**Kick-off: high-speed quadcopter**

Our dealers' customers fly for speed by the picture from an onboard camera, and our range has nothing for them. We will build a rocket-shaped quadcopter that takes off standing on its tail, then leans over and flies nose first. It carries the pilot's camera and no other payload. Plan on 300 a year.

**Performance**
- 7-inch propellers, with 14 N of static thrust from each rotor.
- At least 70 m/s in level flight, and at least 6 minutes in hover.
- Take-off mass 905 g, with a battery of about 250 g.

**It must accept what dealers stock**
- Eight-cell packs, 29.6 V and 1,550 mAh, 38 x 58 x 78 mm, with an XT90 plug. Some weigh 330 g.
- Motors with four M3 holes on a 19 mm circle.
- Controller boards with M3 holes on a 30.5 mm square.
- Cameras 19 mm wide with M2 threads in their sides.

**Use**
- It stands unaided on ground that slopes 10 degrees.
- The pilot changes the pack without tools, and sets the camera by hand anywhere from the line of the nose to 40 degrees off it.
- With the propellers off, it fits upright in a case 270 x 270 x 480 mm inside.
- It flies in dry weather at 0 to 40 °C, and often waits in full sun.
- Hard landings will happen. A dealer must be able to replace whatever touches the ground with hand tools, and a motor with hand tools and a soldering iron.

**Means**

We have an electronics bench, a small mill and lathe, a sheet laser, and resin and filament printers with beds up to 250 x 210 mm. Outside firms mould, cast, turn, bend, anodise and make circuit boards for us. We do not work carbon fibre.

The designer's answer:

Heights are counted from the ground as the aircraft stands, and radii from its long axis.

**1. What the brief loads**

Four rotors at 14 N give 56 N. The weight is 8.9 N at 905 g, and about 11 N with a heavy pack and a heavier airframe. One foot may have to take all of it. Under full thrust the tray pushes a 330 g pack forward with 56 x 330 / 1,127 = 16 N.

**2. The pack sets the tube**

The pack stands lengthwise. Laid across, its 78 x 38 mm face needs a bore of 87 mm before any wall or guide. Upright, its section has a diagonal of 69 mm, and the XT90 socket fits beside it. The socket's flange reaches radius 41.4 mm, so the tube is 88 mm outside with a 1 mm wall.

**3. Pushing propellers, low down**

Motors ahead of the wings would pull on their screws. Hung under the wings, they press on the structure, and the blades turn about 117 mm above the ground. A 178 mm propeller would brush the tail with its motor at radius 131 mm. At 140 mm it clears the tail's round skin by about 8.5 mm and its neighbour by 20 mm.

**4. A thin cross, stiffened by the wings**

A bare aluminium arm, 10 x 2 mm, would bend 14 x 101³ / (3 x 71,000 x 6.7) = 10 mm at full thrust. So one flat cross of 7075-T6 lies under four hollow wings and is screwed to each at radii 39 and 116 mm.
- The wing root is 100 mm deep along the thrust. With two 0.9 mm skins it sees 14 x 96 / 3,000 = 0.45 MPa.
- The motor overhangs the wing's end by 17 mm. Even with no help from its pod, the plate sees at most 14 x 17 / 6.7 = 36 MPa.
- No glued joint holds a motor.

Carbon plate would be lighter, but we do not work it.

**5. Motors and propellers**

I choose bought 3208 outrunners of 900 rpm a volt, direct drive, with 7 x 9 propellers.
- The torque constant is 0.0106 N m/A: 0.21 N m at 20 A rated, and 0.37 N m at 35 A for 10 s.
- Hover should take 10 A in all, or 74 W a motor at 8,700 rpm. That is at most 0.08 N m.
- The 14 N is expected near the 35 A limit. If thrust follows torque, each rotor holds 14 x 20 / 35 = 8 N continuously.
- At the 24,000 rpm limit the pitch speed is 400 x 0.229 = 91 m/s, which leaves slip in hand at 70 m/s.

The supplier must confirm that the motor's two ball bearings take the thrust.

**6. A shell that fits the printer**

At 300 a year, moulds for a deep body with wings, intakes and inner bosses would stand idle. The shells are printed in ASA, which bears sun. Whether our printers can turn out 300 sets a year must be worked out from timed prints. Tube and wings are one piece, with no joint at the root. With its pods this piece would be 231 mm square, too big for the bed. Without them it is about 193 mm. The pods, which only fair the motors' screws, are bonded on 6 mm spigots.

**7. Fins that stand and can be replaced**

The centre of mass should lie about 200 mm up, so a 10 degree slope needs feet 35 mm out. Four fins on the diagonals reach 43 mm each way after their corners are rounded. A rib behind each fin, and two rings, spread a landing over the 0.9 mm skin. The whole tail comes off with eight M3 screws.

**8. Air over the boards**

The speed controller, flight controller and radio deck hang under the cross, inside the tail. Four ramped intakes of about 85 mm² each feed them, and four slots of 4.6 x 35 mm between the fins let the air out, though the aerials' guides fill about a third of two of them.

**9. A nose that opens for the pack**

The nose hinges 96 degrees on a cross screw, and a printed leaf latches it. At 70 m/s, ram air through the lens opening could push it open with up to 2,940 Pa x 0.0061 m² = 18 N. Hinge and latch share that, and the latch's hold has to be tested. The nose is two halves, bonded on laps. The lap round the hinge tongue reaches 17 mm over the far half, so that the hinge's load crosses the seam in shear. A stay cord comes taut just before the tongue meets its stop.

The camera turns between two cheeks from -6 to 48 degrees. An O-ring in each cheek holds it by friction.

**10. Wiring**

- The pack's XT90 and 10 AWG leads carry 4 x 20 = 80 A rated and 140 A peak. The connector is sold for 90 and 180 A; its heating at 80 A must be tested.
- A short after a hard landing could set the pack on fire, so a 125 A bolt-down fuse hangs from the socket's positive pin. The rated 80 A is 64% of its rating, and the peak of 140 A is 112% for 10 s. The pack is sold for 150 x 1.55 = 232 A, or 1.9 times the fuse's rating, and a dead short draws more. Before release a sample must carry 140 A for 10 s when already hot from 80 A, without overheating the pack beside it, since losing the supply in flight drops the aircraft. It must then blow on a short. The pack's own leads, the plug and the socket lie ahead of the fuse, and a short there can still start a fire. That stays open: those leads need a chafe sleeve, which isn't in the model yet.
- Three 16 AWG wires from each motor lie flat under the arm, in harness tape and a tie. They run through the tail's fairing to soldered pads.
- The video ribbon has six ways and the receiver's four, so their plugs cannot be swapped.
- The camera's lead passes beside the pack, with slack at the hinge.
- Two control aerials leave through the tail's wall, clear of the metal cross.

**Making**

- Centre body: filament printed on its rear face, so that the layers run along the wings' span. The bosses for tray and socket slope so as to need no support.
- Tail: printed upside down on its seam.
- Nose halves: 0.2 mm layers, on support.
- Latch: printed on its back, so that it bends along its layers.
- Pods, battery tray, camera cradle and radio deck: printed. Screws into printed pieces go into heat-set inserts, except the hinge screw, which forms its own thread.
- Frame: laser-cut from 2 mm sheet, edges brushed, black anodised.
- Battery pad: laser-cut foam.
- Flight controller: four-layer FR4 board, placed and reflowed.
- Bought: motors, propellers, speed controller, fuse, radios, camera, connectors and fasteners.

**Assembly**

1. Bond the pods to the wings and melt in the inserts.
2. Solder the capacitor and the socket's leads to the speed controller, with the fuse between the socket and its positive lead.
3. Screw the motors to the frame, solder their wires to the speed controller, and stack the boards under the frame.
4. Pass the socket with its fuse, and the camera's lead, up the empty tube, and screw the frame to the wings.
5. Tape and tie the motor wires, then fix the socket and the battery tray.
6. Lay the aerials into the tail, plug them in, and screw the tail on.
7. Test motor order, direction and loss-of-signal stop before fitting the propellers.
8. Bond the nose halves, fit latch and camera, then the hinge screw and stay cord.

To change a motor, the dealer removes propellers, tail, tray and socket screws, unplugs the camera, cuts the ties and tape that cover the arms' screws, unscrews and lowers the frame, and resolders three wires.

**Check against the brief**

| Target | Verdict |
|---|---|
| 905 g | Missed. Estimate: 320 g shells and frame, 324 g motors and propellers, 153 g boards, fuse and fittings, 250 g pack = 1,047 g, before wires. At least 142 g would have to go, over two fifths of the shells and frame. From the motors alone that is 142 / 4 = 36 g each, of 81 g with propeller, which would put the 14 N in doubt. So before release a higher mass must be agreed, from a weighed sample. |
| 14 N a rotor | To be tested on a thrust stand |
| 70 m/s | To be tested, with the latch's hold |
| 6 minutes' hover | To be tested. 1.55 Ah x 60 / 10 A = 9.3 minutes to empty |
| Stocked parts | Met. The pack has 0.5 mm play a side, and its XT90 a socket. Holes: motors M3 on a 19 mm circle, boards M3 on a 30.5 mm square. Camera cheeks: 19 mm apart, with M2 screws |
| 10 degree slope | To be tested on a weighed sample: 43 mm out and 200 mm up give 12 degrees |
| Pack without tools | Met: latch, strap and plug |
| Camera 0 to 40 degrees | Range met. Friction grip to be tested |
| Case | Met: 236 x 236 x 434 mm, at the camera's tallest tilt |
| 0 to 40 °C, sun | To be tested, above all the boards' cooling in hover |
| Repairs | Met: the spare tail is sold with its aerials bonded in. A toppled aircraft also lands on propellers, nose and pods. Nuts free the propellers, the hinge screw, stay cord and camera's plug the nose. A broken pod means a new centre body, which is held by screws. A motor is a long job |

**Weak spots still open**

- The wings and frame should resonate near 73, 100, 239 and 357 Hz. Hover is at 145 Hz, but the rotors run up to 400 Hz and pass them all. Rotors must stay balanced, and a sample must be swept before it flies. If it shakes hard at any of them, the cross or the wings' skins must be thickened.
- A hard landing on one fin can still break the tail, which the dealer then replaces.
- An open nose forced past its stop with about 7 to 10 N at the tip will probably crack at the hinge. Before release the stay cord must be shortened to stop the nose alone, with its eyes sized for that load.
- A short ahead of the fuse can still start a fire, as section 10 tells.
- There is no main switch. Only the plug cuts the supply, and our dealers have still to be asked whether that will do.

design.py (build123d, millimetres) builds the pieces and their assembly, and ends with product, the parts list, where each made piece names the folder of its shop programs. Its other words: bodies: what moves as one, the first standing still; joins: how the copies of a body hold; joints: a tree, each at 0 in the pose drawn; after: joints that move first; holds_by: the pair that keeps a setting, or hand, or load; flexible: thin and springy; stops: copies that meet at the end of a range; cables: drawn only; order: each copy with the way it comes from, and how far; show: about six seconds of the product at work; in_place: wound, tied or threaded where it sits; limbs: a latch, tab or flap that bends as part of its piece; yearly: how many are made in a year; spec: the ratings, loads, sizes and flows of such a product; drives: what moves each axis; balances: it walks, flies, swims or balances. Part 1 of 2:

FILE: design.py
"""Rocket-shaped 7-inch FPV quadcopter, standing on its fins. The shells' heights are counted from the fin tips."""

import math
from functools import cache

from build123d import *


UP = (Align.CENTER, Align.CENTER, Align.MIN)
DOWN = (Align.CENTER, Align.CENTER, Align.MAX)

# Fuselage
TUBE_R = 44
WALL = 1.0
TAIL_SEAM = 151.5
NOSE_SEAM = 348
GAP = 0.3  # between printed faces that slide together
BAND_R, BAND_H = 41, 3  # stiff band on each side of the tail seam
RIM_Z, RIM_GROOVE = 336, 0.3  # a fine line runs round the tube behind its mouth
RIM_WALL = 1.3
HOOPS, HOOP_H = (200, 240, 290), 0.6  # ribs inside the tube, as deep as the band
SIDES = (0, 90, 180, 270)

# Wings and pods
WINGS = (45, 135, 225, 315)
MOTOR_R = 140
WING_HALF = 7
WING_ROOT, WING_TIP = 36, 134.5
WING_APEX = 251.5  # where the leading edge meets the tube
SWEEP = 37
CREASE_ROOT, CREASE_TIP = 176, 165  # full thickness lies behind these heights
EDGE_LAND, TRAILING_LAND = 1.5, 1.2
ROOT_FILLET = 6
SKIN = 0.9
WING_CELLS = ((TUBE_R + 0.2, 84), (85, 119))  # hollows on both sides of a rib
CELL_VENT, WING_FLOOR = 3, 0.9
POD_R, POD_BLEND = 16.5, 3
POD = [(POD_R, 150), (16.1, 160), (15.1, 166), (13.7, 171.5), (11.7, 177), (8.9, 182), (5.6, 186), (0, 189)]
POD_JOINT, POD_JOINT_ARC = 123, 85  # with its pods the body would not fit the printer's bed: they part flush, along the edge of the blend
POD_LAP, LAP_PLAY, LAP_LEAD_IN = 6, 0.15, 0.3
POD_WALL, POD_MOUTH = 1, (21, 20)  # the mouth takes the heads of the motor's screws, with more play along the span

# Frame: one cross under the wings, from motor to motor
FRAME_T, ARM_W, ARM_BLEND = 2, 10, 6
MOTOR_Z = TAIL_SEAM - FRAME_T
ROOT_SCREW_R, TIP_SCREW_R = 39, 116  # a straight driver passes the motor's bell
ARM_SLOT, ARM_SLOT_W = (48, 78), 4  # it ends before the motor's wires rise to the arm
ARM_OPENING, ARM_WINDOW_R = 8, 10.5
TIE_R, TIE_W, TIE_T, TIE_NOTCH = 100, 2.5, 1, 3  # the tie round the arm and the motor's lead

# Intakes
INTAKE_LIP, INTAKE_FRONT = 160.5, 184
INTAKE_REAR_W, INTAKE_FRONT_W = 15.6, 12.6
INTAKE_STEP, INTAKE_DEPTH = 2, 6.5

# Tail
TAIL = [(TUBE_R, TAIL_SEAM), (43.6, 133), (42, 111), (39.2, 93), (35.2, 75), (30.4, 60), (25, 44), (20, 30), (13.5, 12)]
TAIL_WALL = 0.9
STRINGER_T, STRINGER_DEEP, STRINGER_TOP = 2.4, 4, 122  # a rib behind each fin
TAIL_RINGS, TAIL_RING_DEEP = (35, 79), 3  # they tie the ribs on both sides of the outlets
COLLAR_WALL, COLLAR_H = 3.1, 12  # the tail's open end takes the fins' side loads
FAIRING = ((WING_ROOT, 123), (68, 131.5), (109, 131.5))  # trailing edge: radius, height
FIN = [(14, 16), (23, 0), (62.5, 0), (62.5, 28), (33, 90), (14, 90)]
FIN_ROOT_T, FIN_TIP_T, FIN_FILLET = 4.2, 2.2, 3
VENT_W, VENT_LOW, VENT_HIGH = 4.6, 42, 77
TAIL_SCREW_R, TAIL_SCREW_OFF = 40.4, 21  # degrees to each side of an intake
CHANNEL_W = 6
TAIL_FLANGE = 3
AERIAL_Z, AERIAL_LEAN = 60, 27
AERIAL_ROOT = (28, 0)
AERIAL_L, COAX_D, SLEEVE_D, SLEEVE_L = 68, 1.6, 3.2, 19
AERIAL_SLIT = 6

# Nose
NOSE_TIP = 427.6
NOSE_SHOULDER = 364
NOSE = [(TUBE_R, NOSE_SHOULDER), (43.6, 372), (42.3, 379.5), (40.1, 387.5), (37.1, 395.3), (33.5, 403), (29, 411.6), (23.4, 420.4), (18.5, NOSE_TIP)]
NOTCH_Y, NOTCH_SLOPE = -10, 40  # where and how steeply the lens notch leaves the tip
TIP_BORE, NOTCH_W, NOTCH_L = 35, 29.4, 37
HINGE_Y, HINGE_Z = -40.6, 343.6
TONGUE_W = 6.6
HINGE_POCKET, HINGE_SEAT = 6, 6.4  # the pocket for the screw's head, and its floor
HINGE_OUTLET, HINGE_THREAD_END = 3, 10  # beyond the tongue, the screw's hole breaks out of the tube as a small oval
HINGE_SCREW, HINGE_SCREW_L, HINGE_BORE, HINGE_PILOT = 2.5, 18, 2.8, 2  # the screw forms its own thread in the far lug
NOSE_OPENS = 96
STAY_R, STAY_BEARING, STAY_EYES, EYE_D, EYE_T = 40.6, 160, (334, 362), 2, 4
LATCH_W, LATCH_T, LATCH_ROOT, LATCH_CATCH, LATCH_END = 12, 2, 366, 343.4, 338
LATCH_BACK, LATCH_GRIP, LATCH_PLAY, LATCH_PRESS, BARB_W = 42, 6, 0.4, 4.5, 10
LAP_Z, LAP_H = 378, 28
HINGE_LAP_W, HINGE_LAP_H = 40, 36

# Camera: 19 mm micro size, M2 side threads, M12 lens
CAMERA_Z, CAMERA_TILT = 409.5, 42
CAMERA_LEAST, CAMERA_MOST, STOP_PIN, STOP_PIN_L = -6, 48, 4, 3
CAMERA_W, CAMERA_DEEP, CAMERA_THREAD, FRICTION_RING = 19, 15, 4.5, 6
LENS_D, LENS_FRONT, LENS_RIM = 24, 21.5, 1.2
LENS_SEAT, LENS_SEAT_L = 19, 2
CRADLE_Z, CRADLE_T, CRADLE_W, CRADLE_SCREW, CRADLE_BOSS = 388, 2.4, 12, 21, 6

# Heat-set inserts
M3_INSERT, M3_INSERT_L, M3_BOSS, M3_CLEAR = 4, 5, 8, 3.4
BOSS_H = 8
M2_INSERT, M2_INSERT_L, M2_BOSS, M2_CLEAR = 3, 4, 6.4, 2.4
INSERT_ROOM = 1.5

# Washers and O-rings
M2_WASHER = 0.3
CORD, SQUEEZED, GROOVE_W = 1, 0.8, 1.3

# Battery bay
PACK_T, PACK_W, PACK_L = 38, 58, 78  # eight cells of 1550 mAh
SHELF_Z, SHELF_T, SHELF_SCREW_R, SHELF_ARM = 246, 3, 36, 7
PAD_X, PAD_Y, PAD_T, PAD_CORNER = PACK_T - 2, PACK_W - 2, 3, 3
PACK_Z = SHELF_Z + PAD_T
GUIDE_T, GUIDE_H, GUIDE_PLAY = 1.3, 22, 0.5
STRAP_W, STRAP_T, STRAP_SLOT, STRAP_BAR = 20, 1.2, 2.4, 3
SOCKET_X, SOCKET_Z, SOCKET_SCREWS, SOCKET_W = 31, 321, 32, 13  # XT90 panel socket
XT90_W, XT90_T, XT90_L, XT90_PINS, XT90_CUP, SOCKET_FLANGE = 21, 10.2, 15, 11, 5, 3
PLUG_GRIP = 0.04
FUSE_L, FUSE_W, FUSE_T, FUSE_LINK = 42, 13, 10, 60  # the main fuse in its sleeve, and the length over its lugs

# Motor leads
PHASE_D, SUPPLY_D, LEAD_SLEEVE = 2.8, 5.5, 0.3  # 16 AWG and 10 AWG in silicone; harness tape
LEAD_W, LEAD_T = 3 * PHASE_D + 2 * LEAD_SLEEVE, PHASE_D + 2 * LEAD_SLEEVE
LEAD_DROP = 1.8  # a lead leaves its motor clear of the head of the arm's screw

# Controller stack: 30.5 mm square, M3; video transmitter: 20 mm square, M2
STACK, VIDEO_HOLES = 30.5, 20
STACK_TOP = MOTOR_Z
DAMPER_D, DAMPER_NECK, DAMPER_H, SPACER_H = 6.5, 4, 8, 3
BOARD_T = 1.6
ESC_L, ESC_W = 58, 50
ESC_Z = STACK_TOP - (DAMPER_H + BOARD_T) / 2
PHASE_PADS, PHASE_PAD_Y = (8, 13, 18), 22.5
SUPPLY_PAD = (25, 11.5)
CAN_X, CAN_D, CAN_L, CAN_PITCH, CAN_WIRE = 21, 12.5, 25, 5, 0.8  # the capacitor
BED_D, BED_H = 16, 5
FC_W, FC_CORNER = 42, 4
FC_Z = ESC_Z - DAMPER_H - SPACER_H
FC_PLUGS = FC_Z + BOARD_T + 1.5
USB_WAY = (13, 9)  # passes the body of a micro-B plug
DECK_Z, DECK_T, DECK_POST = STACK_TOP - 2 * DAMPER_H - SPACER_H, 2, 5
VIDEO_Z = DECK_Z - DECK_T - DECK_POST
VIDEO_W, VIDEO_SOCKET = 29, 9
RECEIVER_Y, RECEIVER_L, RECEIVER_W, RECEIVER_T = 26, 22, 13, 4
UFL_X, UFL_D, UFL_H = 7, 2, 1.2  # U.FL sockets

# Motor, bought complete and balanced: heights from its mounting face
MOTOR_PCD = 19  # the standard face of four M3 on a 19 mm circle
BASE_D, BASE_ARM, BASE_T, BASE_BAY_R = 27, 7, 4.5, 6
STATOR_D, STATOR_BORE, STATOR_TOP, STATOR_H, TEETH = 32, 12, -9, 8, 12
STATOR_SEAT, BASE_END, BASE_RECESS = 14.5, -18, 3
COIL_OVER = 2.6
BELL_D, RING_BORE, RING_TOP, RING_END = 38, 36, -8.5, -20
MAGNET_BORE, MAGNET_END, POLES = 32.4, -18, 14
BELL_RIM, BELL_FLOOR, BELL_SEAT, BELL_HUB = -22, -20.4, -27.5, 13
BELL_BORE = 33.6
WINDOWS, WINDOW_D, WINDOW_PCD = 6, 8.5, 23.5
JOURNAL, SHAFT_SEAT, SHAFT_PLAY = 4, 6, 0.05
STUD, STUD_START, STUD_END = 5, -35, -46.5  # M5 propeller stud
GLUE = 0.05

# Propeller, 7 x 9: heights from the middle of its hub
HUB_D, HUB_H = 14, 9.5
HUB_Z = BELL_SEAT - HUB_H / 2
# radius, chord, blade angle, height, thickness
BLADE = [(3, 11, 14, -0.4, 7.6), (11, 13.5, 30, 1.4, 4.6), (20, 15.2, 40, 3.6, 2.9), (32, 15.6, 43, 4.4, 2), (48, 14.6, 37, 3.6, 1.5), (66, 11.8, 29, 1.9, 1.1), (80, 8.6, 24.5, 0.5, 0.8), (86, 6.8, 23, 0.1, 0.65), (89, 3.8, 22, 0, 0.45)]
# From nose to tail: share of the chord, share of the thickness
FOIL = [(0.03, 0.46), (0.12, 0.82), (0.3, 1), (0.55, 0.8), (0.8, 0.4), (1, 0)]
BLADE_EDGE, BLADE_CAMBER = 0.25, 0.04
BLADE_ANGLES = (-8, 60, -6, 30.5)


def polar(r, angle, z=0, across=0):
    """The point r out along that bearing, and across to the left of it."""
    c, s = math.cos(math.radians(angle)), math.sin(math.radians(angle))
    return (r * c - across * s, r * s + across * c, z)


def square(pitch):
    return [(x * pitch / 2, y * pitch / 2) for x, y in ((1, 1), (-1, 1), (-1, -1), (1, -1))]


TAIL_SCREWS = [side + way * TAIL_SCREW_OFF for side in SIDES for way in (-1, 1)]
MOTOR_SCREWS = square(MOTOR_PCD / math.sqrt(2))
ARM_OPENINGS = [(0, 0), (ARM_WINDOW_R, 0), (0, ARM_WINDOW_R), (0, -ARM_WINDOW_R)]
FRAME_HOLES = [(STACK / math.sqrt(2), 0), (ROOT_SCREW_R, 0), (TIP_SCREW_R, 0), *((MOTOR_R + x, y) for x, y in MOTOR_SCREWS)]  # along one arm
# The way of a motor's lead under its arm: radius, drop
LEAD_WAY = [(MOTOR_R - BASE_D / 2, LEAD_DROP), (TIP_SCREW_R - 2, LEAD_DROP), (TIE_R + TIE_W, 0), (TIE_R - TIE_W, 0)]


def inside(profile, wall):
    """A profile moved in by one wall, at the same heights."""
    slopes = [(profile[max(k - 1, 0)], profile[min(k + 1, len(profile) - 1)]) for k in range(len(profile))]
    return [(r - wall * math.hypot(1, (b[0] - a[0]) / (b[1] - a[1])), z) for (r, z), (a, b) in zip(profile, slopes)]


def ogive(profile, straight_to=None, last=None):
    """A solid of revolution that leaves its first point parallel to the axis, after a straight length if there is one."""
    (r0, z0), (r1, z1) = profile[0], profile[-1]
    with BuildPart() as solid:
        with BuildSketch(Plane.XZ):
            with BuildLine():
                Spline(*profile, tangents=((0, math.copysign(1, z1 - z0)), last or (r1 - profile[-2][0], z1 - profile[-2][1])))
                foot = [(0, z0)] if straight_to is None else [(r0, straight_to), (0, straight_to)]
                Polyline((r0, z0), *foot, (0, z1), *([(r1, z1)] if r1 else []))
            make_face()
        revolve(axis=Axis.Z)
    return solid.part


def turned(outline):
    """The half section of a round piece, as (radius, height) corners."""
    with BuildSketch(Plane.XZ) as half:
        with BuildLine():
            Polyline(*outline, close=True)
        make_face()
    return half.sketch


def aerofoil(r, base, crease, edge, half, land=EDGE_LAND):
    """A section across a wing at radius r: parallel from base to crease, then two curves that close on a narrow land."""
    with BuildSketch(Plane.YZ.offset(r)) as section:
        with BuildLine():
            Polyline((-half, crease), (-half, base), (half, base), (half, crease))
            for side in (1, -1):
                Bezier((side * half, crease), (side * half, crease + 0.45 * (edge - crease)), (side * land / 2, edge))
            Line((land / 2, edge), (-land / 2, edge))
        make_face()
    return section.sketch


def wing_section(r, base=TAIL_SEAM, skin=0.0):
    """The section of the +x wing at radius r, or of the room that lies inside a skin of it; a negative skin gives play round it."""
    edge = WING_APEX - (r - TUBE_R) * math.tan(math.radians(SWEEP))
    crease = CREASE_ROOT + (CREASE_TIP - CREASE_ROOT) * (r - WING_ROOT) / (WING_TIP - WING_ROOT)
    solid_edge = skin * max((edge - crease) / 11, 2)
    return aerofoil(r, base, crease, edge - solid_edge, WING_HALF - skin, TRAILING_LAND if skin > 0 else EDGE_LAND - 2 * skin)


def wing(r0, r1, base=TAIL_SEAM, skin=0.0):
    with BuildPart() as solid:
        loft([wing_section(r, base, skin) for r in (r0, r1)], ruled=True)
    return solid.part


def fairing(top, grow=0.0):
    """The wing's trailing part along +x, which belongs to the tail; a negative grow gives its trough for the motor's wires."""
    stations = (*FAIRING[:-1], (FAIRING[-1][0] - grow, FAIRING[-1][1]))
    with BuildPart() as solid:
        loft([aerofoil(r, top, TAIL_SEAM + 1, z - 2.4 * grow, WING_HALF + grow, TRAILING_LAND) for r, z in stations], ruled=True)
    return solid.part


def hoop(inner, outer, z, high, slope=0):
    """A ring whose underside falls toward the outside by slope, or whose top rises if that is negative."""
    run = slope * (outer - inner)
    with BuildPart() as ring:
        revolve(turned([(inner, z), (outer, z - max(run, 0)), (outer, z + high - min(run, 0)), (inner, z + high)]), Axis.Z)
    return ring.part


def segment(outline, bearing, wide):
    """Part of a ring with that half section, so many degrees wide about a bearing."""
    with BuildPart() as piece:
        revolve(Rot(0, 0, bearing - wide / 2) * turned(outline), Axis.Z, wide)
    return piece.part


def round_the_axis(shape, angles):
    return [Rot(0, 0, a) * shape for a in angles]


def root_edges(part, skin):
    """The edges along which wings or fairings grow out of a skin, but for those in their flat end faces."""
    return [e for e in part.edges() if (p := e @ 0.5) and 30 < math.hypot(p.X, p.Y) < TUBE_R + 0.01 and abs(abs(p.X) - abs(p.Y)) < 1.45 * WING_HALF and skin[0] < p.Z < skin[1]]


def intake(grow=0.0):
    """The ramp of the intake on the +x side, which leads under its lip into the tail; grow gives the walls round it."""
    back, front = TAIL_SEAM if grow else TAIL_SEAM - 1, INTAKE_FRONT + grow
    with BuildPart() as ramp:
        with BuildSketch(Plane.YZ.offset(30)) as plan:
            rear, nose = INTAKE_REAR_W / 2 + grow, INTAKE_FRONT_W / 2 + grow
            Polygon((-rear, back), (rear, back), (rear, INTAKE_LIP), (nose, front), (-nose, front), (-rear, INTAKE_LIP), align=None)
            fillet(plan.vertices().group_by(Axis.Y)[-1], 3 + grow)
        extrude(amount=20)
        with BuildSketch(Plane.XZ):
            step = TUBE_R - INTAKE_STEP - grow
            lip = [(TUBE_R + 2, back - 1)] if grow else [(BAND_R, back - 1), (BAND_R, INTAKE_LIP), (TUBE_R + 2, INTAKE_LIP)]
            Polygon((step - INTAKE_DEPTH, back - 1), *lip, (TUBE_R + 2, front + 1), (step, front + 1), (step - INTAKE_DEPTH, INTAKE_LIP - 1), align=None)
        extrude(amount=INTAKE_REAR_W, both=True, mode=Mode.INTERSECT)
        if grow:
            Cylinder(TUBE_R - 0.3, NOSE_SEAM, align=UP, mode=Mode.INTERSECT)
    return ramp.part


def wall_boss(x, y, top):
    """A boss at x, y that stands out from the tube's +x wall, on a slope that prints without support."""
    reach = TUBE_R - x + M3_BOSS / 2
    with BuildPart() as boss:
        with BuildSketch(Plane.XY.offset(top)):
            with Locations((x + 10, y)):
                SlotCenterToCenter(20, M3_BOSS)
            Circle(TUBE_R - 0.5, mode=Mode.INTERSECT)
        extrude(amount=-BOSS_H - 1.2 * reach)
        split(bisect_by=Plane((TUBE_R - reach, y, top - BOSS_H + 1), z_dir=(1.2, 0, 1)))
        with Locations((x, y, top)):
            Cylinder(M3_INSERT / 2, M3_INSERT_L + INSERT_ROOM, align=DOWN, mode=Mode.SUBTRACT)
    return boss.part


def stay_eye(z):
    """A rib inside the wall, through which the nose's stay cord is tied."""
    wall, tip = TUBE_R - WALL / 2, STAY_R - 3
    with BuildPart() as eye:
        with BuildSketch(Plane.XZ.rotated((0, 0, STAY_BEARING))):
            Polygon((wall, z - 10), (wall, z + 6), (tip, z + 2), (tip, z - 3), align=None)
            with Locations((STAY_R, z)):
                Circle(EYE_D / 2, mode=Mode.SUBTRACT)
        extrude(amount=EYE_T / 2, both=True)
    return eye.part


def past_joint(out=0.0):
    """All that lies beyond the curved face in which the +x wing meets its pod, or beyond one so much further out."""
    return Pos(POD_JOINT + POD_JOINT_ARC, 0, TAIL_SEAM) * Rot(90, 0, 0) * Cylinder(POD_JOINT_ARC - out, 3 * POD_R, mode=Mode.PRIVATE)


def wing_end(skin, start, end, base=TAIL_SEAM):
    """What lies inside a skin of the +x wing, from start to end past the pod's joint."""
    with BuildPart() as solid:
        add(wing(TIP_SCREW_R, MOTOR_R, base, skin))
        add(past_joint(start), mode=Mode.INTERSECT)
        add(past_joint(end), mode=Mode.SUBTRACT)
    return solid.part


def make_motor_pod():
    """The +x pod, with the blend into its wing. It is a fairing over the motor's screws, bonded on the wing's spigot; the frame carries the motor."""
    base, tip = TAIL_SEAM - 10, POD[-1][1]
    with BuildPart() as room:
        with Locations((MOTOR_R, 0)):
            add(ogive([*inside(POD, POD_WALL)[:-2], (0, tip - 1.4 * POD_WALL)], last=(-1, 0.8)))
        split(bisect_by=Plane.XY.offset(TAIL_SEAM + WING_FLOOR))
        add(wing_end(-LAP_PLAY, -1, POD_LAP), mode=Mode.SUBTRACT)
        add(wing_end(SKIN, -2, POD_LAP + 1, base))
        with BuildSketch(Plane.XY.offset(TAIL_SEAM)):
            with Locations((MOTOR_R, 0)):
                RectangleRounded(*POD_MOUTH, 3)
        extrude(amount=2 * WING_FLOOR)
    with BuildPart() as pod:
        with Locations((MOTOR_R, 0)):
            add(ogive(POD, base, last=(-1, 0.25)))
        add(wing(WING_ROOT, WING_TIP, base))
        fillet([e for e in pod.edges() if MOTOR_R - POD_R - 1 < (p := e @ 0.5).X < WING_TIP and p.Z > base + 1], POD_BLEND)
        split(bisect_by=Plane.XY.offset(TAIL_SEAM))
        add(past_joint(), mode=Mode.INTERSECT)
        add(room.part, mode=Mode.SUBTRACT)
    return pod.part


def spigot():
    """The end of the +x wing that lies inside its pod."""
    with BuildPart() as solid:
        add(wing_end(SKIN + LAP_PLAY, -1, POD_LAP, TAIL_SEAM - 1))
        chamfer([e for e in solid.faces().filter_by(GeomType.CYLINDER).sort_by(Axis.X)[-1].edges() if abs((e @ 0.5).Y) > TRAILING_LAND], LAP_LEAD_IN)
    return solid.part


@cache
def make_centre_body():
    """Tube and wings in one piece."""
    base = TAIL_SEAM - 10
    with BuildPart() as outside:
        add(wing(WING_ROOT, WING_TIP, base))
        add(past_joint(), mode=Mode.SUBTRACT)
        add(spigot())
    with BuildPart() as body:
        with Locations((0, 0, base)):
            Cylinder(TUBE_R, NOSE_SEAM - base, align=UP)
        add(round_the_axis(outside.part, WINGS))
        fillet(root_edges(body.part, (base + 1, WING_APEX + 1)), ROOT_FILLET)
        split(bisect_by=Plane.XY.offset(TAIL_SEAM))
        bore, rim = TUBE_R - WALL, TUBE_R - RIM_WALL
        revolve(turned([(0, TAIL_SEAM), (BAND_R, TAIL_SEAM), (BAND_R, TAIL_SEAM + BAND_H), (bore, TAIL_SEAM + 2 * BAND_H), (bore, RIM_Z - 3), (rim, RIM_Z - 2), (rim, NOSE_SEAM), (0, NOSE_SEAM)]), Axis.Z, mode=Mode.SUBTRACT)
        add([hoop(BAND_R, TUBE_R - WALL / 2, z, HOOP_H, 1) for z in HOOPS])
        add(hoop(TUBE_R - RIM_GROOVE, TUBE_R + 1, RIM_Z, 2 * RIM_GROOVE), mode=Mode.SUBTRACT)
        # The wings are hollow; each has a boss for the arm's screw, a slot for the lead's tie and a vent
        with BuildPart(mode=Mode.PRIVATE) as rooms:
            add([wing(*cell, TAIL_SEAM + WING_FLOOR, SKIN) for cell in WING_CELLS])
            add(wing(TIP_SCREW_R, MOTOR_R, TAIL_SEAM + WING_FLOOR, 2 * SKIN + LAP_PLAY))
            with BuildSketch(Plane.XY.offset(TAIL_SEAM)):
                with Locations((TIE_R, 0)):
                    Rectangle(TIE_NOTCH, LEAD_W + 2 * (TIE_T + GAP))
                with Locations((sum(ARM_SLOT) / 2, 0)):
                    Circle(CELL_VENT / 2)
            extrude(amount=2 * WING_FLOOR)
            with Locations((TIP_SCREW_R, 0, TAIL_SEAM)):
                Box(M3_BOSS, 2 * WING_HALF, M3_INSERT_L + INSERT_ROOM, align=UP, mode=Mode.SUBTRACT)
                Cylinder(M3_INSERT / 2, M3_INSERT_L + INSERT_ROOM, align=UP)
        add(round_the_axis(rooms.part, WINGS), mode=Mode.SUBTRACT)
        # Intakes
        add(round_the_axis(intake(SKIN), SIDES))
        add(round_the_axis(intake(), SIDES), mode=Mode.SUBTRACT)
        # Bosses for the tail and the frame
        with BuildSketch(Plane.XY.offset(TAIL_SEAM)):
            with Locations([polar(TAIL_SCREW_R, a) for a in TAIL_SCREWS]):
                Circle(M3_BOSS / 2)
            with PolarLocations(ROOT_SCREW_R + 5, 4, WINGS[0]):
                SlotCenterToCenter(10, M3_BOSS)
            Circle(TUBE_R - 0.5, mode=Mode.INTERSECT)
        extrude(amount=M3_INSERT_L + INSERT_ROOM)
        with Locations([polar(TAIL_SCREW_R, a, TAIL_SEAM) for a in TAIL_SCREWS] + [polar(ROOT_SCREW_R, a, TAIL_SEAM) for a in WINGS]):
            Cylinder(M3_INSERT / 2, M3_INSERT_L + INSERT_ROOM, align=UP, mode=Mode.SUBTRACT)
        # Bosses for the battery tray and the XT90 socket
        add(round_the_axis(wall_boss(SHELF_SCREW_R, 0, SHELF_Z - SHELF_T), WINGS))
        add([wall_boss(SOCKET_X, side * SOCKET_SCREWS / 2, SOCKET_Z) for side in (1, -1)])
        # A lip centres the nose, clear of the hinge and the latch
        lip = bore - GAP
        for start in (-10, 104):
            revolve(Rot(0, 0, start) * turned([(bore + 0.5, NOSE_SEAM - 5), (bore + 0.5, NOSE_SEAM), (lip, NOSE_SEAM), (lip, NOSE_SEAM + 2), (lip - 0.4, NOSE_SEAM + 3), (lip - 0.4 - WALL, NOSE_SEAM + 3), (lip - 0.4 - WALL, NOSE_SEAM - 2)]), Axis.Z, 86)
        # Hinge lugs: the rim is rounded about the pin, so that the nose can swing
        swing = NOSE_SEAM - HINGE_Z
        with BuildPart():
            with BuildSketch(Plane.YZ):
                Polygon((-TUBE_R, NOSE_SEAM), (-TUBE_R, HINGE_Z - 14), (HINGE_Y + swing, HINGE_Z - swing), (HINGE_Y + swing, NOSE_SEAM), align=None)
            extrude(amount=TUBE_R, both=True)
            Cylinder(TUBE_R - 0.5, NOSE_TIP, align=UP, mode=Mode.INTERSECT)
        with BuildSketch(Plane.YZ):
            with Locations((HINGE_Y, HINGE_Z)):
                Rectangle(10, 10, align=(Align.MAX, Align.MIN))
                Circle(swing - GAP, mode=Mode.SUBTRACT)
        extrude(amount=TUBE_R / 2, both=True, mode=Mode.SUBTRACT)
        with Locations((0, HINGE_Y, HINGE_Z - TUBE_R - HINGE_Y - 0.4)):
            Box(TONGUE_W + 2 * GAP, 12, 12, align=UP, mode=Mode.SUBTRACT)
        with Locations(Plane((0, HINGE_Y, HINGE_Z), z_dir=(1, 0, 0))):
            Cylinder(HINGE_BORE / 2, HINGE_SEAT, align=DOWN, mode=Mode.SUBTRACT)
            Cylinder(HINGE_PILOT / 2, HINGE_THREAD_END, align=UP, mode=Mode.SUBTRACT)
            with Locations((0, 0, -HINGE_SEAT)):
                Cylinder(HINGE_POCKET / 2, 25, align=DOWN, mode=Mode.SUBTRACT)
            with Locations((0, 0, HINGE_THREAD_END)):
                Cylinder(HINGE_OUTLET / 2, 25, align=UP, mode=Mode.SUBTRACT)
        add(stay_eye(STAY_EYES[0]))
        # Window for the latch
        with Locations((0, TUBE_R, LATCH_CATCH + LATCH_PLAY)):
            Box(BARB_W + 1, 6, LATCH_CATCH + LATCH_PLAY - LATCH_END + 0.5, align=DOWN, mode=Mode.SUBTRACT)
    return body.part


def make_frame():
    """A cross that carries the motors on its four plates and the controller stack in its middle. Thrust presses the plates on the pods' rims, with which they are flush."""
    with BuildPart() as frame:
        with BuildSketch() as outline:
            with PolarLocations(0, 2, 0, 180):
                Rectangle(2 * MOTOR_R, ARM_W)
            with PolarLocations(MOTOR_R, 4):
                Circle(POD_R)
            fillet([v for v in outline.vertices() if abs(min(abs(v.X), abs(v.Y)) - ARM_W / 2) < 0.01], ARM_BLEND)
            # Slots, notches for the leads' ties, and holes
            with PolarLocations(sum(ARM_SLOT) / 2, 4):
                SlotCenterToCenter(ARM_SLOT[1] - ARM_SLOT[0], ARM_SLOT_W, mode=Mode.SUBTRACT)
            with PolarLocations(TIE_R, 4), GridLocations(0, ARM_W, 1, 2):
                Rectangle(TIE_NOTCH, ARM_W - LEAD_W, mode=Mode.SUBTRACT)
            with PolarLocations(MOTOR_R, 4), Locations(ARM_OPENINGS):
                Circle(ARM_OPENING / 2, mode=Mode.SUBTRACT)
            with PolarLocations(0, 4), Locations(FRAME_HOLES):
                Circle(M3_CLEAR / 2, mode=Mode.SUBTRACT)
        extrude(amount=FRAME_T)
    return frame.part


def fin():
    """The fin along +x: a thin blade that tapers to its tip and closes at its leading edge."""
    (r0, z0), (r1, z1) = FIN[4], FIN[3]
    edge = lambda r: z0 + (z1 - z0) * (r - r0) / (r1 - r0)
    with BuildPart() as blade:
        loft([aerofoil(r, -1, edge(r) * 0.4, edge(r), t / 2, 1.2) for r, t in ((FIN[0][0] - 1, FIN_ROOT_T), (r1 + 1, FIN_TIP_T))], ruled=True)
        with BuildSketch(Plane.XZ) as plan:
            Polygon(*FIN[:3], (r1, z1 + 0.5), (r0, z0 + 3), FIN[5], align=None)
            fillet(plan.vertices().group_by(Axis.Y)[0], 2)
        extrude(amount=FIN_ROOT_T, both=True, mode=Mode.INTERSECT)
    return blade.part


def fin_roots(part):
    """The long edges in which the fins' sides meet the skin."""
    skin = max(part.faces().filter_by(GeomType.REVOLUTION), key=lambda face: face.area)
    return [e for e in skin.edges() if (p := e @ 0.5).Z < FIN[4][1] + 3 and e.bounding_box().size.Z > 3 and abs(abs(p.X) - abs(p.Y)) < FIN_ROOT_T]


def channel(width, top):
    """The way of the +x tail screw and its key, open to the outside."""
    with BuildPart() as way:
        with BuildSketch(Plane.XY.offset(top)):
            with Locations((TAIL_SCREW_R + 5, 0)):
                SlotCenterToCenter(10, width)
        extrude(amount=-80)
    return way.part


@cache
def make_tail():
    top = TAIL_SEAM + 10
    room = inside(TAIL, TAIL_WALL)
    with BuildPart() as tail:
        add(ogive(TAIL, top))
        add(round_the_axis(fairing(top), WINGS))
        fillet(root_edges(tail.part, (100, top - 1)), ROOT_FILLET)
        split(bisect_by=Plane.XY.offset(TAIL_SEAM), keep=Keep.BOTTOM)
        add(round_the_axis(fin(), WINGS))
        fillet(fin_roots(tail.part), FIN_FILLET)
        # Ribs behind the fins and rings between them spread a landing over the skin
        with BuildPart(mode=Mode.PRIVATE) as ribs:
            with PolarLocations(0, 2, WINGS[0], 180):
                Box(2 * TUBE_R, STRINGER_T, STRINGER_TOP, align=UP)
            add(ogive([(TUBE_R - TAIL_WALL, TAIL_SEAM), (43, STRINGER_TOP + 6), *inside(TAIL, TAIL_WALL + STRINGER_DEEP)[2:]], top), mode=Mode.SUBTRACT)
        # The room inside, less these, the band, the collar and the channels' walls
        with BuildPart(mode=Mode.SUBTRACT):
            add(ogive(room, top))
            add(ribs.part, mode=Mode.SUBTRACT)
            for z in TAIL_RINGS:
                r = next(r1 + (r0 - r1) * (z - z1) / (z0 - z1) for (r0, z0), (r1, z1) in zip(room, room[1:]) if z1 <= z)
                add(hoop(r - TAIL_RING_DEEP, r + TAIL_RING_DEEP, z, HOOP_H, -0.9), mode=Mode.SUBTRACT)
            revolve(turned([(BAND_R, top), (BAND_R, TAIL_SEAM - BAND_H), (TUBE_R + 1, TAIL_SEAM - 2.5 * BAND_H), (TUBE_R + 1, top)]), Axis.Z, mode=Mode.SUBTRACT)
            (r0, z0), (r1, z1) = TAIL[-1], TAIL[-2]
            collar = [(r0 - COLLAR_WALL + h * (r1 - r0) / (z1 - z0), z0 + h) for h in (-1, COLLAR_H)]
            run_out = (collar[1][0] + 8, collar[1][1] + 10)
            revolve(turned([*collar, run_out, (run_out[0], z0 - 1)]), Axis.Z, mode=Mode.SUBTRACT)
            add(round_the_axis(channel(CHANNEL_W + 2 * SKIN, top), TAIL_SCREWS), mode=Mode.SUBTRACT)
        add(round_the_axis(channel(CHANNEL_W, TAIL_SEAM - TAIL_FLANGE), TAIL_SCREWS), mode=Mode.SUBTRACT)
        with Locations([polar(TAIL_SCREW_R, a, TAIL_SEAM) for a in TAIL_SCREWS]):
            Cylinder(M3_CLEAR / 2, 2 * TAIL_FLANGE + 2, mode=Mode.SUBTRACT)
        # The fairings are troughs for the phase wires
        add(round_the_axis(fairing(top, -SKIN), WINGS), mode=Mode.SUBTRACT)
        # Air outlets
        for a in SIDES:
            with BuildSketch(Plane.YZ.rotated((0, 0, a)).offset(15)):
                with Locations((0, (VENT_LOW + VENT_HIGH) / 2)):
                    RectangleRounded(VENT_W, VENT_HIGH - VENT_LOW, 1.5)
            extrude(amount=25, mode=Mode.SUBTRACT)
        # Way to the flight controller's USB socket, on the side away from the hinge
        with BuildSketch(Plane.XZ):
            with Locations((0, FC_PLUGS)):
                SlotOverall(*USB_WAY)
        extrude(amount=-TUBE_R - 1, mode=Mode.SUBTRACT)
        # Guides for the aerials, slit toward the tail: a lead's plug passes the outlet, and its aerial is then laid in
        for a in SIDES[::2]:
            with BuildSketch(Plane.XZ.rotated((0, 0, a))):
                with Locations(Pos(AERIAL_ROOT[0] - 0.2, AERIAL_Z) * Rot(0, 0, -18)):
                    Polygon((-2, -3), (2.2, -3), (2.2, 9), (1.2, 9), (-2, 1), align=None)
            extrude(amount=VENT_W / 2 + 2, both=True)
            with Locations(aerial_place(a)):
                Cylinder(COAX_D / 2 + 0.1, 16, mode=Mode.SUBTRACT)
                Box(AERIAL_SLIT, COAX_D + 0.2, 9, align=(Align.MIN, Align.CENTER, Align.CENTER), mode=Mode.SUBTRACT)
    return tail.part


def aerial_place(side, out=0):
    return Rot(0, 0, side) * Pos(*AERIAL_ROOT, AERIAL_Z) * Rot(0, 0, AERIAL_LEAN) * Rot(0, 90, 0) * Pos(0, 0, out)


@cache
def nose_shell():
    """The whole nose, before it is parted."""
    room = inside(NOSE, WALL)
    with BuildPart() as nose:
        add(ogive(NOSE, NOSE_SEAM))
        with BuildPart(mode=Mode.SUBTRACT):
            add(ogive([(TUBE_R - WALL, NOSE_SHOULDER), *room[1:]], NOSE_SEAM))
            # A block for the latch and bosses for the camera's cradle
            with Locations((0, LATCH_BACK + 2, LATCH_ROOT)):
                Box(LATCH_W + 4, 2 * (LATCH_T + 3.6), LATCH_GRIP + WALL, align=UP, mode=Mode.SUBTRACT)
            with BuildSketch(Plane.XY.offset(CRADLE_Z + CRADLE_T)):
                with Locations((CRADLE_SCREW + 10, 0), (-CRADLE_SCREW - 10, 0)):
                    SlotCenterToCenter(20, M2_BOSS)
            extrude(amount=CRADLE_BOSS, mode=Mode.SUBTRACT)
        with Locations((CRADLE_SCREW, 0, CRADLE_Z + CRADLE_T), (-CRADLE_SCREW, 0, CRADLE_Z + CRADLE_T)):
            Cylinder(M2_INSERT / 2, CRADLE_BOSS, align=UP, mode=Mode.SUBTRACT)
        with Locations((0, LATCH_BACK - LATCH_T / 2, LATCH_ROOT)):
            Box(LATCH_W + 0.3, LATCH_T + 0.3, LATCH_GRIP, align=UP, mode=Mode.SUBTRACT)
        split(bisect_by=Plane((0, NOTCH_Y, NOSE_TIP), z_dir=(0, -math.sin(math.radians(NOTCH_SLOPE)), math.cos(math.radians(NOTCH_SLOPE)))), keep=Keep.BOTTOM)
        # The opening has an upright land in place of a feather edge
        with BuildSketch(Plane.XY.offset(NOSE_TIP)):
            Circle(TIP_BORE / 2)
            with Locations((0, NOTCH_Y + 1)):
                Ellipse(NOTCH_W / 2, NOTCH_L / 2)
        extrude(amount=LAP_Z + LAP_H - NOSE_TIP, mode=Mode.SUBTRACT)
    return nose.part


# The halves' seam runs from the tongue's side to the middle of the tip.
NOSE_PARTING = Plane((-TONGUE_W / 2, 0, NOSE_SEAM), z_dir=(NOSE_TIP - NOSE_SEAM, 0, -TONGUE_W / 2))


def make_nose_left():
    with BuildPart() as half:
        add(nose_shell())
        split(bisect_by=NOSE_PARTING, keep=Keep.BOTTOM)
        add(stay_eye(STAY_EYES[1]))
    return half.part


def make_nose_right():
    knuckle = TUBE_R + HINGE_Y
    with BuildPart() as half:
        add(nose_shell())
        split(bisect_by=NOSE_PARTING)
        # Laps behind the seam, on which the other half is bonded; a wide one round the tongue's root spreads the hinge's load over both halves
        for stand_off, x0, x1 in ((WALL + 0.1, -6, 3), (WALL / 2, -0.5, 3)):
            with BuildPart():
                add(ogive(inside(NOSE, stand_off), NOSE_SEAM))
                add(ogive(inside(NOSE, 2 * WALL + 0.1), NOSE_SEAM), mode=Mode.SUBTRACT)
                with BuildPart(mode=Mode.INTERSECT):
                    with Locations(((x0 + x1) / 2, 0, LAP_Z)):
                        Box(x1 - x0, 2 * TUBE_R, LAP_H, align=UP)
                    with Locations((0, -TUBE_R, NOSE_SEAM)):
                        Box(HINGE_LAP_W, TUBE_R, HINGE_LAP_H, align=UP)
                if stand_off < WALL:
                    split(bisect_by=NOSE_PARTING)
        # Hinge tongue; its rib runs up to the lap
        with BuildPart():
            with BuildSketch(Plane.YZ):
                with Locations((HINGE_Y, HINGE_Z)):
                    Circle(knuckle)
                Polygon((-TUBE_R, HINGE_Z), (HINGE_Y + knuckle, HINGE_Z), (HINGE_Y + knuckle, NOSE_SEAM + 2), (HINGE_Y, LAP_Z + 2), (HINGE_Y - 1, LAP_Z + 2), (-TUBE_R + 0.6, NOSE_SHOULDER), (-TUBE_R + 0.6, NOSE_SEAM), (-TUBE_R, NOSE_SEAM), align=None)
                with Locations((HINGE_Y, HINGE_Z)):
                    Circle(HINGE_BORE / 2, mode=Mode.SUBTRACT)
            extrude(amount=TONGUE_W / 2, both=True)
            Cylinder(TUBE_R - 0.05, NOSE_TIP, align=UP, mode=Mode.INTERSECT)
            split(bisect_by=NOSE_PARTING)
    return half.part


def make_nose_latch():
    """A leaf whose barb lies in the tube's window, where a finger presses it in."""
    inner, top = LATCH_BACK - LATCH_T, LATCH_ROOT + LATCH_GRIP
    with BuildPart() as latch:
        with BuildSketch(Plane.YZ):
            Polygon((inner, LATCH_END), (LATCH_BACK, LATCH_END), (LATCH_BACK, top - 0.4), (LATCH_BACK - 0.4, top), (inner + 0.4, top), (inner, top - 0.4), align=None)
        extrude(amount=LATCH_W / 2, both=True)
        with BuildSketch(Plane.YZ):
            Polygon((LATCH_BACK, LATCH_END), (TUBE_R - 0.2, LATCH_CATCH - 1.5), (TUBE_R - 0.2, LATCH_CATCH), (LATCH_BACK, LATCH_CATCH), align=None)
        extrude(amount=BARB_W / 2, both=True)
    return latch.part


def make_camera_cradle():
    """A fork whose cheeks the camera's side screws draw in; an O-ring in each cheek keeps the tilt by friction."""
    with BuildPart() as cradle:
        with BuildSketch():
            SlotCenterToCenter(2 * CRADLE_SCREW, CRADLE_W)
            with Locations((CRADLE_SCREW, 0), (-CRADLE_SCREW, 0)):
                Circle(M2_CLEAR / 2, mode=Mode.SUBTRACT)
        extrude(amount=CRADLE_T)
        pivot = CAMERA_Z - CRADLE_Z
        with BuildSketch(Plane.YZ.offset(CAMERA_W / 2), Plane.YZ.offset(-CAMERA_W / 2 - CRADLE_T)):
            Rectangle(CRADLE_W, pivot, align=(Align.CENTER, Align.MIN))
            with Locations((0, pivot)):
                Circle(CRADLE_W / 2)
                Circle(M2_CLEAR / 2, mode=Mode.SUBTRACT)
        extrude(amount=CRADLE_T)
        fillet([e for e in cradle.edges().filter_by(Axis.Y) if abs(e.center().Z - CRADLE_T) < 0.01], 1.5)
        with BuildSketch(Plane.YZ.offset(CAMERA_W / 2), Plane.YZ.offset(-CAMERA_W / 2 - SQUEEZED)):
            with Locations((0, pivot)):
                Circle((FRICTION_RING + CORD + GROOVE_W) / 2)
                Circle((FRICTION_RING + CORD - GROOVE_W) / 2, mode=Mode.SUBTRACT)
        extrude(amount=SQUEEZED, mode=Mode.SUBTRACT)
        # Two pins behind the camera end its tilt both ways
        middle, swing = math.radians(CAMERA_MOST + CAMERA_LEAST) / 2, math.radians(CAMERA_MOST - CAMERA_LEAST) / 2
        reach = (CAMERA_DEEP + STOP_PIN) / 2 / math.cos(swing)
        with BuildSketch(Plane.YZ.offset(CAMERA_W / 2 - STOP_PIN_L), Plane.YZ.offset(-CAMERA_W / 2)):
            with Locations((reach * math.sin(middle), pivot - reach * math.cos(middle))):
                Circle(STOP_PIN / 2)
        extrude(amount=STOP_PIN_L)
    return cradle.part


def blade_plane(row):
    """A blade section's frame: x toward the leading edge, y up, as seen along the blade."""
    return Plane((row[0], 0, row[3]), x_dir=(0, 1, 0), z_dir=(1, 0, 0))


def blade_section(row):
    """A cambered aerofoil with a round nose and a fine trailing edge."""
    _, chord, angle, _, thick = row
    side = lambda way: [(chord * (0.5 - u), 4 * BLADE_CAMBER * chord * (u * (1 - u) - 1 / 6) + way * (share * (thick - u * BLADE_EDGE) + u * BLADE_EDGE) / 2) for u, share in FOIL]
    back, face, nose = side(1), side(-1), (chord / 2, -4 * BLADE_CAMBER * chord / 6)
    with BuildSketch(blade_plane(row).rotated((angle, 0, 0))) as section:
        with BuildLine():
            add(Edge.make_spline([*reversed(back), nose, *face], parameters=list(range(2 * len(FOIL) + 1))))
            Line(face[-1], back[-1])
        make_face()
    return section.sketch


@cache
def make_propeller_ccw():
    """Bought, balanced; the blades flare into the hub. Turns anticlockwise as seen from the nose; 5 mm bore for an M5 stud."""
    with BuildPart() as blade:
        loft([blade_section(row) for row in BLADE])
    with BuildPart() as propeller:
        Cylinder(HUB_D / 2, HUB_H)
        add(round_the_axis(blade.part, (0, 180)))
        Cylinder(STUD / 2, 2 * HUB_H, mode=Mode.SUBTRACT)
    return propeller.part


def make_propeller_cw():
    with BuildPart() as propeller:
        add(mirror(make_propeller_ccw(), Plane.XZ, mode=Mode.PRIVATE))
    return propeller.part


def lead_outline(less=0.0):
    """The section of a motor's three wires in their sleeve, as they lie against the arm."""
    with BuildSketch() as outline:
        with Locations((0, -LEAD_T / 2)):
            SlotOverall(LEAD_W - 2 * less, LEAD_T - 2 * less)
    return outline.sketch


def make_motor_base():
    """A four-armed foot with the outlet for the lead, and the tube that carries the stator; its two ball bearings are left undrawn"""
    seat, tube, bore, recess = STATOR_SEAT / 2, STATOR_BORE / 2, (JOURNAL + SHAFT_PLAY) / 2, ARM_OPENING / 2
    with BuildPart() as base:
        revolve(turned([(recess, 0), (BASE_D / 2 - 0.3, 0), (BASE_D / 2, -0.3), (BASE_D / 2, -BASE_T), (seat, -BASE_T), (seat, STATOR_TOP), (tube, STATOR_TOP), (tube, BASE_END), (bore, BASE_END), (bore, -BASE_RECESS), (recess, -BASE_RECESS)]), Axis.Z)
        with BuildSketch():
            for a in SIDES:
                with Locations(Rot(0, 0, a) * Pos(BASE_ARM / math.sqrt(2), 0) * Rot(0, 0, -45)):
                    RectangleRounded(20, 20, BASE_BAY_R, align=(Align.MIN, Align.MIN))
        extrude(amount=-BASE_T, mode=Mode.SUBTRACT)
        extrude(Plane.YZ.offset(-BASE_D / 2) * Pos(0, -LEAD_DROP) * lead_outline(), amount=BASE_D / 2 - STATOR_BORE / 2)
        with Locations(MOTOR_SCREWS):
            Cylinder(1.5, BASE_T, align=DOWN, mode=Mode.SUBTRACT)
    return base.part


def make_lead_sleeve():
    """Harness tape, wound round the three wires where they cross the rotor's rim and the arm's screw."""
    a, b, c, d = [(r - MOTOR_R, 0, -drop) for r, drop in LEAD_WAY]
    with BuildPart() as lead:
        with BuildLine() as way:
            Line(a, b)
            Spline(b, c, tangents=((-1, 0, 0), (-1, 0, 0)))
            Line(c, d)
        sweep(Pos(a) * (Plane.YZ * (lead_outline() - lead_outline(LEAD_SLEEVE))), way.wire())
    return lead.part


def make_motor_bell():
    """The rotor's end plate, on whose hub the propeller is clamped."""
    rim, spigot, bore = BELL_D / 2, RING_BORE / 2, SHAFT_SEAT / 2
    with BuildPart() as bell:
        revolve(turned([(bore, BELL_FLOOR), (bore, BELL_SEAT), (BELL_HUB / 2, BELL_SEAT), (BELL_HUB / 2, BELL_SEAT + 2.5), (BELL_HUB / 2 + 1.5, BELL_SEAT + 4), (rim - 1, BELL_RIM), (rim, BELL_RIM + 0.6), (rim, RING_END), (spigot, RING_END),
                        (spigot, MAGNET_END), (BELL_BORE / 2, MAGNET_END), (BELL_BORE / 2, BELL_FLOOR)]), Axis.Z)
        with PolarLocations(WINDOW_PCD / 2, WINDOWS):
            Cylinder(WINDOW_D / 2, 80, mode=Mode.SUBTRACT)
    return bell.part


def make_motor_shaft():
    """From the head of its end screw to the propeller's stud."""
    journal, seat, stud, head, shoulder = JOURNAL / 2, SHAFT_SEAT / 2, STUD / 2, SHAFT_PLAY - BASE_RECESS, BASE_END - SHAFT_PLAY
    with BuildPart() as shaft:
        revolve(turned([(0, -0.5), (seat, -0.5), (seat, head), (journal, head), (journal, shoulder), (seat, shoulder), (seat, BELL_SEAT + 0.5), (stud, BELL_SEAT + 0.5), (stud, STUD_END + 0.6), (stud - 0.6, STUD_END), (0, STUD_END)]), Axis.Z)
    return shaft.part

def make_stator_core():
    with BuildPart() as core:
        with BuildSketch(Plane.XY.offset(STATOR_TOP)):
            Circle(STATOR_D / 2)
            Circle(STATOR_D / 2 - 1.2, mode=Mode.SUBTRACT)
            with PolarLocations(STATOR_D / 2, TEETH, 180 / TEETH):
                Rectangle(5, 1.6, mode=Mode.SUBTRACT)
            with PolarLocations(11.3, TEETH):
                Rectangle(8, 2)
            Circle(8)
            Circle(STATOR_BORE / 2, mode=Mode.SUBTRACT)
        extrude(amount=-STATOR_H)
    return core.part


def make_stator_coils():
    with BuildPart() as coil:
        for r, wide, over in ((8.3, 4.2, COIL_OVER - 0.8), (14.3, 6.8, COIL_OVER)):
            with BuildSketch(Plane.YZ.offset(r)):
                with Locations((0, STATOR_TOP - STATOR_H / 2)):
                    RectangleRounded(wide, STATOR_H + 2 * over, wide * 0.42)
        loft(ruled=True)
        with Locations((11, 0, STATOR_TOP)):
            Box(10, 2, STATOR_H, align=DOWN, mode=Mode.SUBTRACT)
    with BuildPart() as coils:
        with PolarLocations(0, TEETH):
            add(coil.part)
        with BuildSketch(Plane.XY.offset(STATOR_TOP)):  # the links from coil to coil
            Circle(8.8)
            Circle(STATOR_SEAT / 2 + 0.4, mode=Mode.SUBTRACT)
        extrude(amount=1)
    return coils.part


def make_flux_ring():
    with BuildPart() as ring:
        revolve(turned([(RING_BORE / 2, RING_END), (BELL_D / 2, RING_END), (BELL_D / 2, RING_TOP - 0.3), (BELL_D / 2 - 0.3, RING_TOP), (RING_BORE / 2, RING_TOP)]), Axis.Z)
    return ring.part


def make_magnets():
    with BuildPart() as magnets:
        with BuildSketch(Plane.XY.offset(RING_TOP)):
            Circle(RING_BORE / 2)
            Circle(MAGNET_BORE / 2, mode=Mode.SUBTRACT)
            with PolarLocations(RING_BORE / 2 - 2.2, POLES):
                Rectangle(4, 1.1, mode=Mode.SUBTRACT)
        extrude(amount=MAGNET_END - RING_TOP)
    return magnets.part


def make_propeller_nut():
    with BuildPart() as nut:
        with BuildSketch():
            RegularPolygon(4, 6, major_radius=False)
        extrude(amount=5.6)
        revolve(turned([(0, 0), (6.2, 0), (6.2, 1.1), (3.8, 2.6), (3.8, 7.7), (3.2, 8.5), (0, 8.5)]), Axis.Z)
        Cylinder(STUD / 2, 20, mode=Mode.SUBTRACT)
    return nut.part


def make_camera():
    mouth = LENS_FRONT - LENS_RIM
    with BuildPart() as camera:
        Box(CAMERA_W, CAMERA_W, CAMERA_DEEP)
        fillet(camera.edges().filter_by(Axis.Z), 2)
        revolve(turned([(0, 0), (7, 0), (7, LENS_FRONT - 9), (LENS_D / 2 - 0.8, LENS_FRONT - 6), (LENS_D / 2 - 0.8, mouth), (LENS_SEAT / 2, mouth), (LENS_SEAT / 2, mouth - LENS_SEAT_L), (0, mouth - LENS_SEAT_L)]), Axis.Z)
        with Locations(Plane.YZ.offset(CAMERA_W / 2), Plane.YZ.offset(-CAMERA_W / 2)):
            Cylinder(1, 2 * CAMERA_THREAD, mode=Mode.SUBTRACT)
    return camera.part


def make_lens():
    r, seat, mouth = LENS_D / 2, (LENS_SEAT - GLUE) / 2, LENS_FRONT - LENS_RIM
    with BuildPart() as lens:
        revolve(turned([(0, mouth - LENS_SEAT_L), (seat, mouth - LENS_SEAT_L), (seat, mouth), (r, mouth), (r, LENS_FRONT - 0.3), (r - 0.3, LENS_FRONT), (r - 1.4, LENS_FRONT), (r - 1.7, LENS_FRONT - 0.5), (0, LENS_FRONT - 0.3)]), Axis.Z)
    return lens.part


def make_aerial():
    with BuildPart() as aerial:
        Cylinder(COAX_D / 2, AERIAL_L - 1, align=UP)
        with Locations((0, 0, AERIAL_L)):
            Cylinder(SLEEVE_D / 2, SLEEVE_L, align=DOWN)
        fillet(aerial.edges().sort_by(Axis.Z)[-1], 1.2)
    return aerial.part


def make_battery_tray():
    """The pack's stop, with two cheeks that wrap round its corners, and two closed slots that keep the strap."""
    room = (PACK_T + 2 * GUIDE_PLAY, PACK_W + 2 * GUIDE_PLAY)
    outside = [side + 2 * GUIDE_T for side in room]
    with BuildPart() as tray:
        with BuildSketch():
            Rectangle(*outside)
            RectangleRounded(STRAP_W + 2 + 2 * STRAP_BAR, PACK_W + 2 * (STRAP_SLOT + STRAP_BAR), 2)
            with PolarLocations(SHELF_SCREW_R - 6, 4, WINGS[0]):
                SlotCenterToCenter(12, SHELF_ARM)
            with PolarLocations(SHELF_SCREW_R, 4, WINGS[0]):
                Circle(M3_CLEAR / 2, mode=Mode.SUBTRACT)
            with GridLocations(18, 17, 2, 3):
                RectangleRounded(15, 14, 3, mode=Mode.SUBTRACT)
            with GridLocations(0, PACK_W + STRAP_SLOT, 1, 2):
                Rectangle(STRAP_W + 2, STRAP_SLOT, mode=Mode.SUBTRACT)
        extrude(amount=-SHELF_T)
        with BuildSketch():
            Rectangle(*outside)
            Rectangle(*room, mode=Mode.SUBTRACT)
        extrude(amount=GUIDE_H)
        chamfer(tray.faces().sort_by(Axis.Z)[-1].inner_wires()[0].edges(), 0.4)
        Box(STRAP_W + 2, 2 * PACK_W, GUIDE_H, align=UP, mode=Mode.SUBTRACT)
        with BuildSketch(Plane.YZ):
            with GridLocations(25, 0, 2, 1):
                Polygon((-10, 2), (10, 2), (10, GUIDE_H - 14), (0, GUIDE_H - 3), (-10, GUIDE_H - 14), align=None)
        extrude(amount=PACK_T, both=True, mode=Mode.SUBTRACT)
    return tray.part


def make_radio_deck():
    """Closes the stack, and carries the video transmitter on four posts and the receiver on a shelf."""
    with BuildPart() as deck:
        with BuildSketch():
            RectangleRounded(STACK + 8, STACK + 8, 4)
            with Locations((0, RECEIVER_Y - 2)):
                RectangleRounded(RECEIVER_L, RECEIVER_W + 4, 2)
            RectangleRounded(STACK - 2, 11, 4, mode=Mode.SUBTRACT)
            RectangleRounded(11, STACK - 2, 4, mode=Mode.SUBTRACT)
            with Locations(square(STACK)):
                Circle(M3_CLEAR / 2, mode=Mode.SUBTRACT)
        extrude(amount=-DECK_T)
        with Locations(square(VIDEO_HOLES)):
            Cylinder(M2_BOSS / 2, DECK_T + DECK_POST, align=DOWN)
            Cylinder(M2_INSERT / 2, DECK_T + DECK_POST, align=DOWN, mode=Mode.SUBTRACT)
    return deck.part


def make_flight_controller():
    """The bare board, with holes for dampers on the 30.5 mm square."""
    with BuildPart() as board:
        with BuildSketch():
            RectangleRounded(FC_W, FC_W, FC_CORNER)
            with Locations(square(STACK)):
                Circle(DAMPER_NECK / 2, mode=Mode.SUBTRACT)
        extrude(amount=BOARD_T)
    return board.part


def make_battery_pad():
    with BuildPart() as pad:
        with BuildSketch():
            RectangleRounded(PAD_X, PAD_Y, PAD_CORNER)
        extrude(amount=PAD_T)
    return pad.part


def make_speed_controller():
    with BuildPart() as esc:
        with BuildSketch():
            RectangleRounded(ESC_L, ESC_W, 7)
            with Locations(square(STACK)):
                Circle(DAMPER_NECK / 2, mode=Mode.SUBTRACT)
            with Locations((CAN_X, 0)), GridLocations(0, CAN_PITCH, 1, 2):
                Circle(CAN_WIRE / 2 + 0.05, mode=Mode.SUBTRACT)
        extrude(amount=BOARD_T)
        with Locations((-7, 0, BOARD_T)):
            Box(38, 22, 1, align=UP)  # heat sink
            with GridLocations(0, 4, 1, 6):
                Box(38, 1.4, 2.2, align=UP)
        with GridLocations(6.6, 13, 6, 2):
            Box(5, 6, 1, align=DOWN)  # transistors
        with GridLocations(6.6, 32, 3, 2):
            Box(5, 6, 1, align=DOWN)
        with Locations([(sx * x, sy * PHASE_PAD_Y) for x in PHASE_PADS for sx in (1, -1) for sy in (1, -1)]):
            Box(3.6, 4, 0.6, align=DOWN)  # phase pads
        with Locations((SUPPLY_PAD[0], SUPPLY_PAD[1], BOARD_T), (SUPPLY_PAD[0], -SUPPLY_PAD[1], BOARD_T)):
            Box(7, 6.5, 0.8, align=UP)  # battery pads
        with Locations((0, 2.2 - ESC_W / 2)):
            Box(10, 4.4, 2.9, align=DOWN)  # JST SH socket, 8 ways
    return esc.part


def make_capacitor():
    """It stands on the speed controller, so that its leads carry no load."""
    with BuildPart() as capacitor:
        Cylinder(CAN_D / 2, CAN_L, align=UP)
        fillet(capacitor.edges().sort_by(Axis.Z)[-1], 0.8)
        with GridLocations(0, CAN_PITCH, 1, 2):
            Cylinder(CAN_WIRE / 2, BOARD_T + 1, align=DOWN)
    return capacitor.part


def make_capacitor_bed():
    """A fillet of adhesive round the capacitor's foot."""
    with BuildPart() as bed:
        revolve(turned([(CAN_D / 2, 0), (BED_D / 2, 0), (BED_D / 2, 1), (CAN_D / 2 + 0.5, BED_H), (CAN_D / 2, BED_H)]), Axis.Z)
    return bed.part


def make_video_transmitter():
    with BuildPart() as video:
        with BuildSketch():
            RectangleRounded(VIDEO_W, VIDEO_W, 3)
            with Locations(square(VIDEO_HOLES)):
                Circle(1.1, mode=Mode.SUBTRACT)
        extrude(amount=-BOARD_T)
        Box(VIDEO_W - 2, 13, BOARD_T + 2, align=DOWN)  # heat sink
        with GridLocations(16, 0, 2, 1), GridLocations(3, 0, 4, 1):
            Box(1.2, 13, BOARD_T + 7, align=DOWN)
        with Locations((0, 2.2 - VIDEO_W / 2)):
            Box(14, 4.4, BOARD_T + 2.9, align=DOWN)  # sockets for the harness and the camera
        Cylinder(2.4, VIDEO_SOCKET, align=DOWN)
        with Locations((0, 0, -VIDEO_SOCKET)):
            Cylinder(1.5, 4, align=UP, mode=Mode.SUBTRACT)  # MMCX socket
    return video.part


def make_video_aerial():
    with BuildPart() as aerial:
        revolve(turned([(0, 4), (0, -44), (4.5, -44), (5.5, -43), (5.5, -31), (1.7, -28), (1.7, -4), (2.4, -4), (2.4, 0), (1.5, 0), (1.5, 4)]), Axis.Z)
    return aerial.part


def make_receiver():
    with BuildPart() as receiver:
        Box(RECEIVER_L, RECEIVER_W, RECEIVER_T, align=DOWN)
        fillet(receiver.edges().filter_by(Axis.X), 1)
        with Locations((0, 0, -RECEIVER_T)), GridLocations(2 * UFL_X, 0, 2, 1):
            Cylinder(UFL_D / 2, UFL_H, align=DOWN)  # the aerials' sockets stand out of the sleeve
    return receiver.part


def make_aerial_plug():
    with BuildPart() as plug:
        Cylinder(1.4, 2.2, align=DOWN)
        with Locations((0, 0, -2.2)):
            Box(1.6, 3, 1, align=(Align.CENTER, Align.MAX, Align.MIN))
        Cylinder((UFL_D - PLUG_GRIP) / 2, UFL_H, align=DOWN, mode=Mode.SUBTRACT)
    return plug.part


def make_battery():
    with BuildPart() as pack:
        Box(PACK_T, PACK_W, PACK_L, align=UP)
        fillet(pack.edges(), 2)
    return pack.part


def strap_loop(keep):
    """The closed strap, below or above the pack's top."""
    high = PACK_L + PAD_T + SHELF_T
    with BuildPart() as strap:
        with BuildSketch(Plane.YZ):
            with Locations((0, high / 2)):
                RectangleRounded(PACK_W + 2 * STRAP_T, high + 2 * STRAP_T, 2)
                Rectangle(PACK_W, high, mode=Mode.SUBTRACT)
        extrude(amount=STRAP_W / 2, both=True)
        split(bisect_by=Plane.XY.offset(high - 2), keep=keep)
    return strap.part


def make_battery_strap():
    """It is threaded through the tray and bonded under it on the bench, and stays there when the pack is changed."""
    return strap_loop(Keep.BOTTOM)


def make_strap_ends():
    """The strap's ends, which reach out of the tube's mouth when undone, and close over the pack."""
    return strap_loop(Keep.TOP)


def keyed_outline(thick, wide, less=0.0):
    """The section of an XT90: two corners are cut off, so that it mates one way only."""
    with BuildSketch() as outline:
        Rectangle(thick - less, wide - less)
        chamfer(outline.vertices().group_by(Axis.Y)[0], thick / 4)
    return outline.sketch
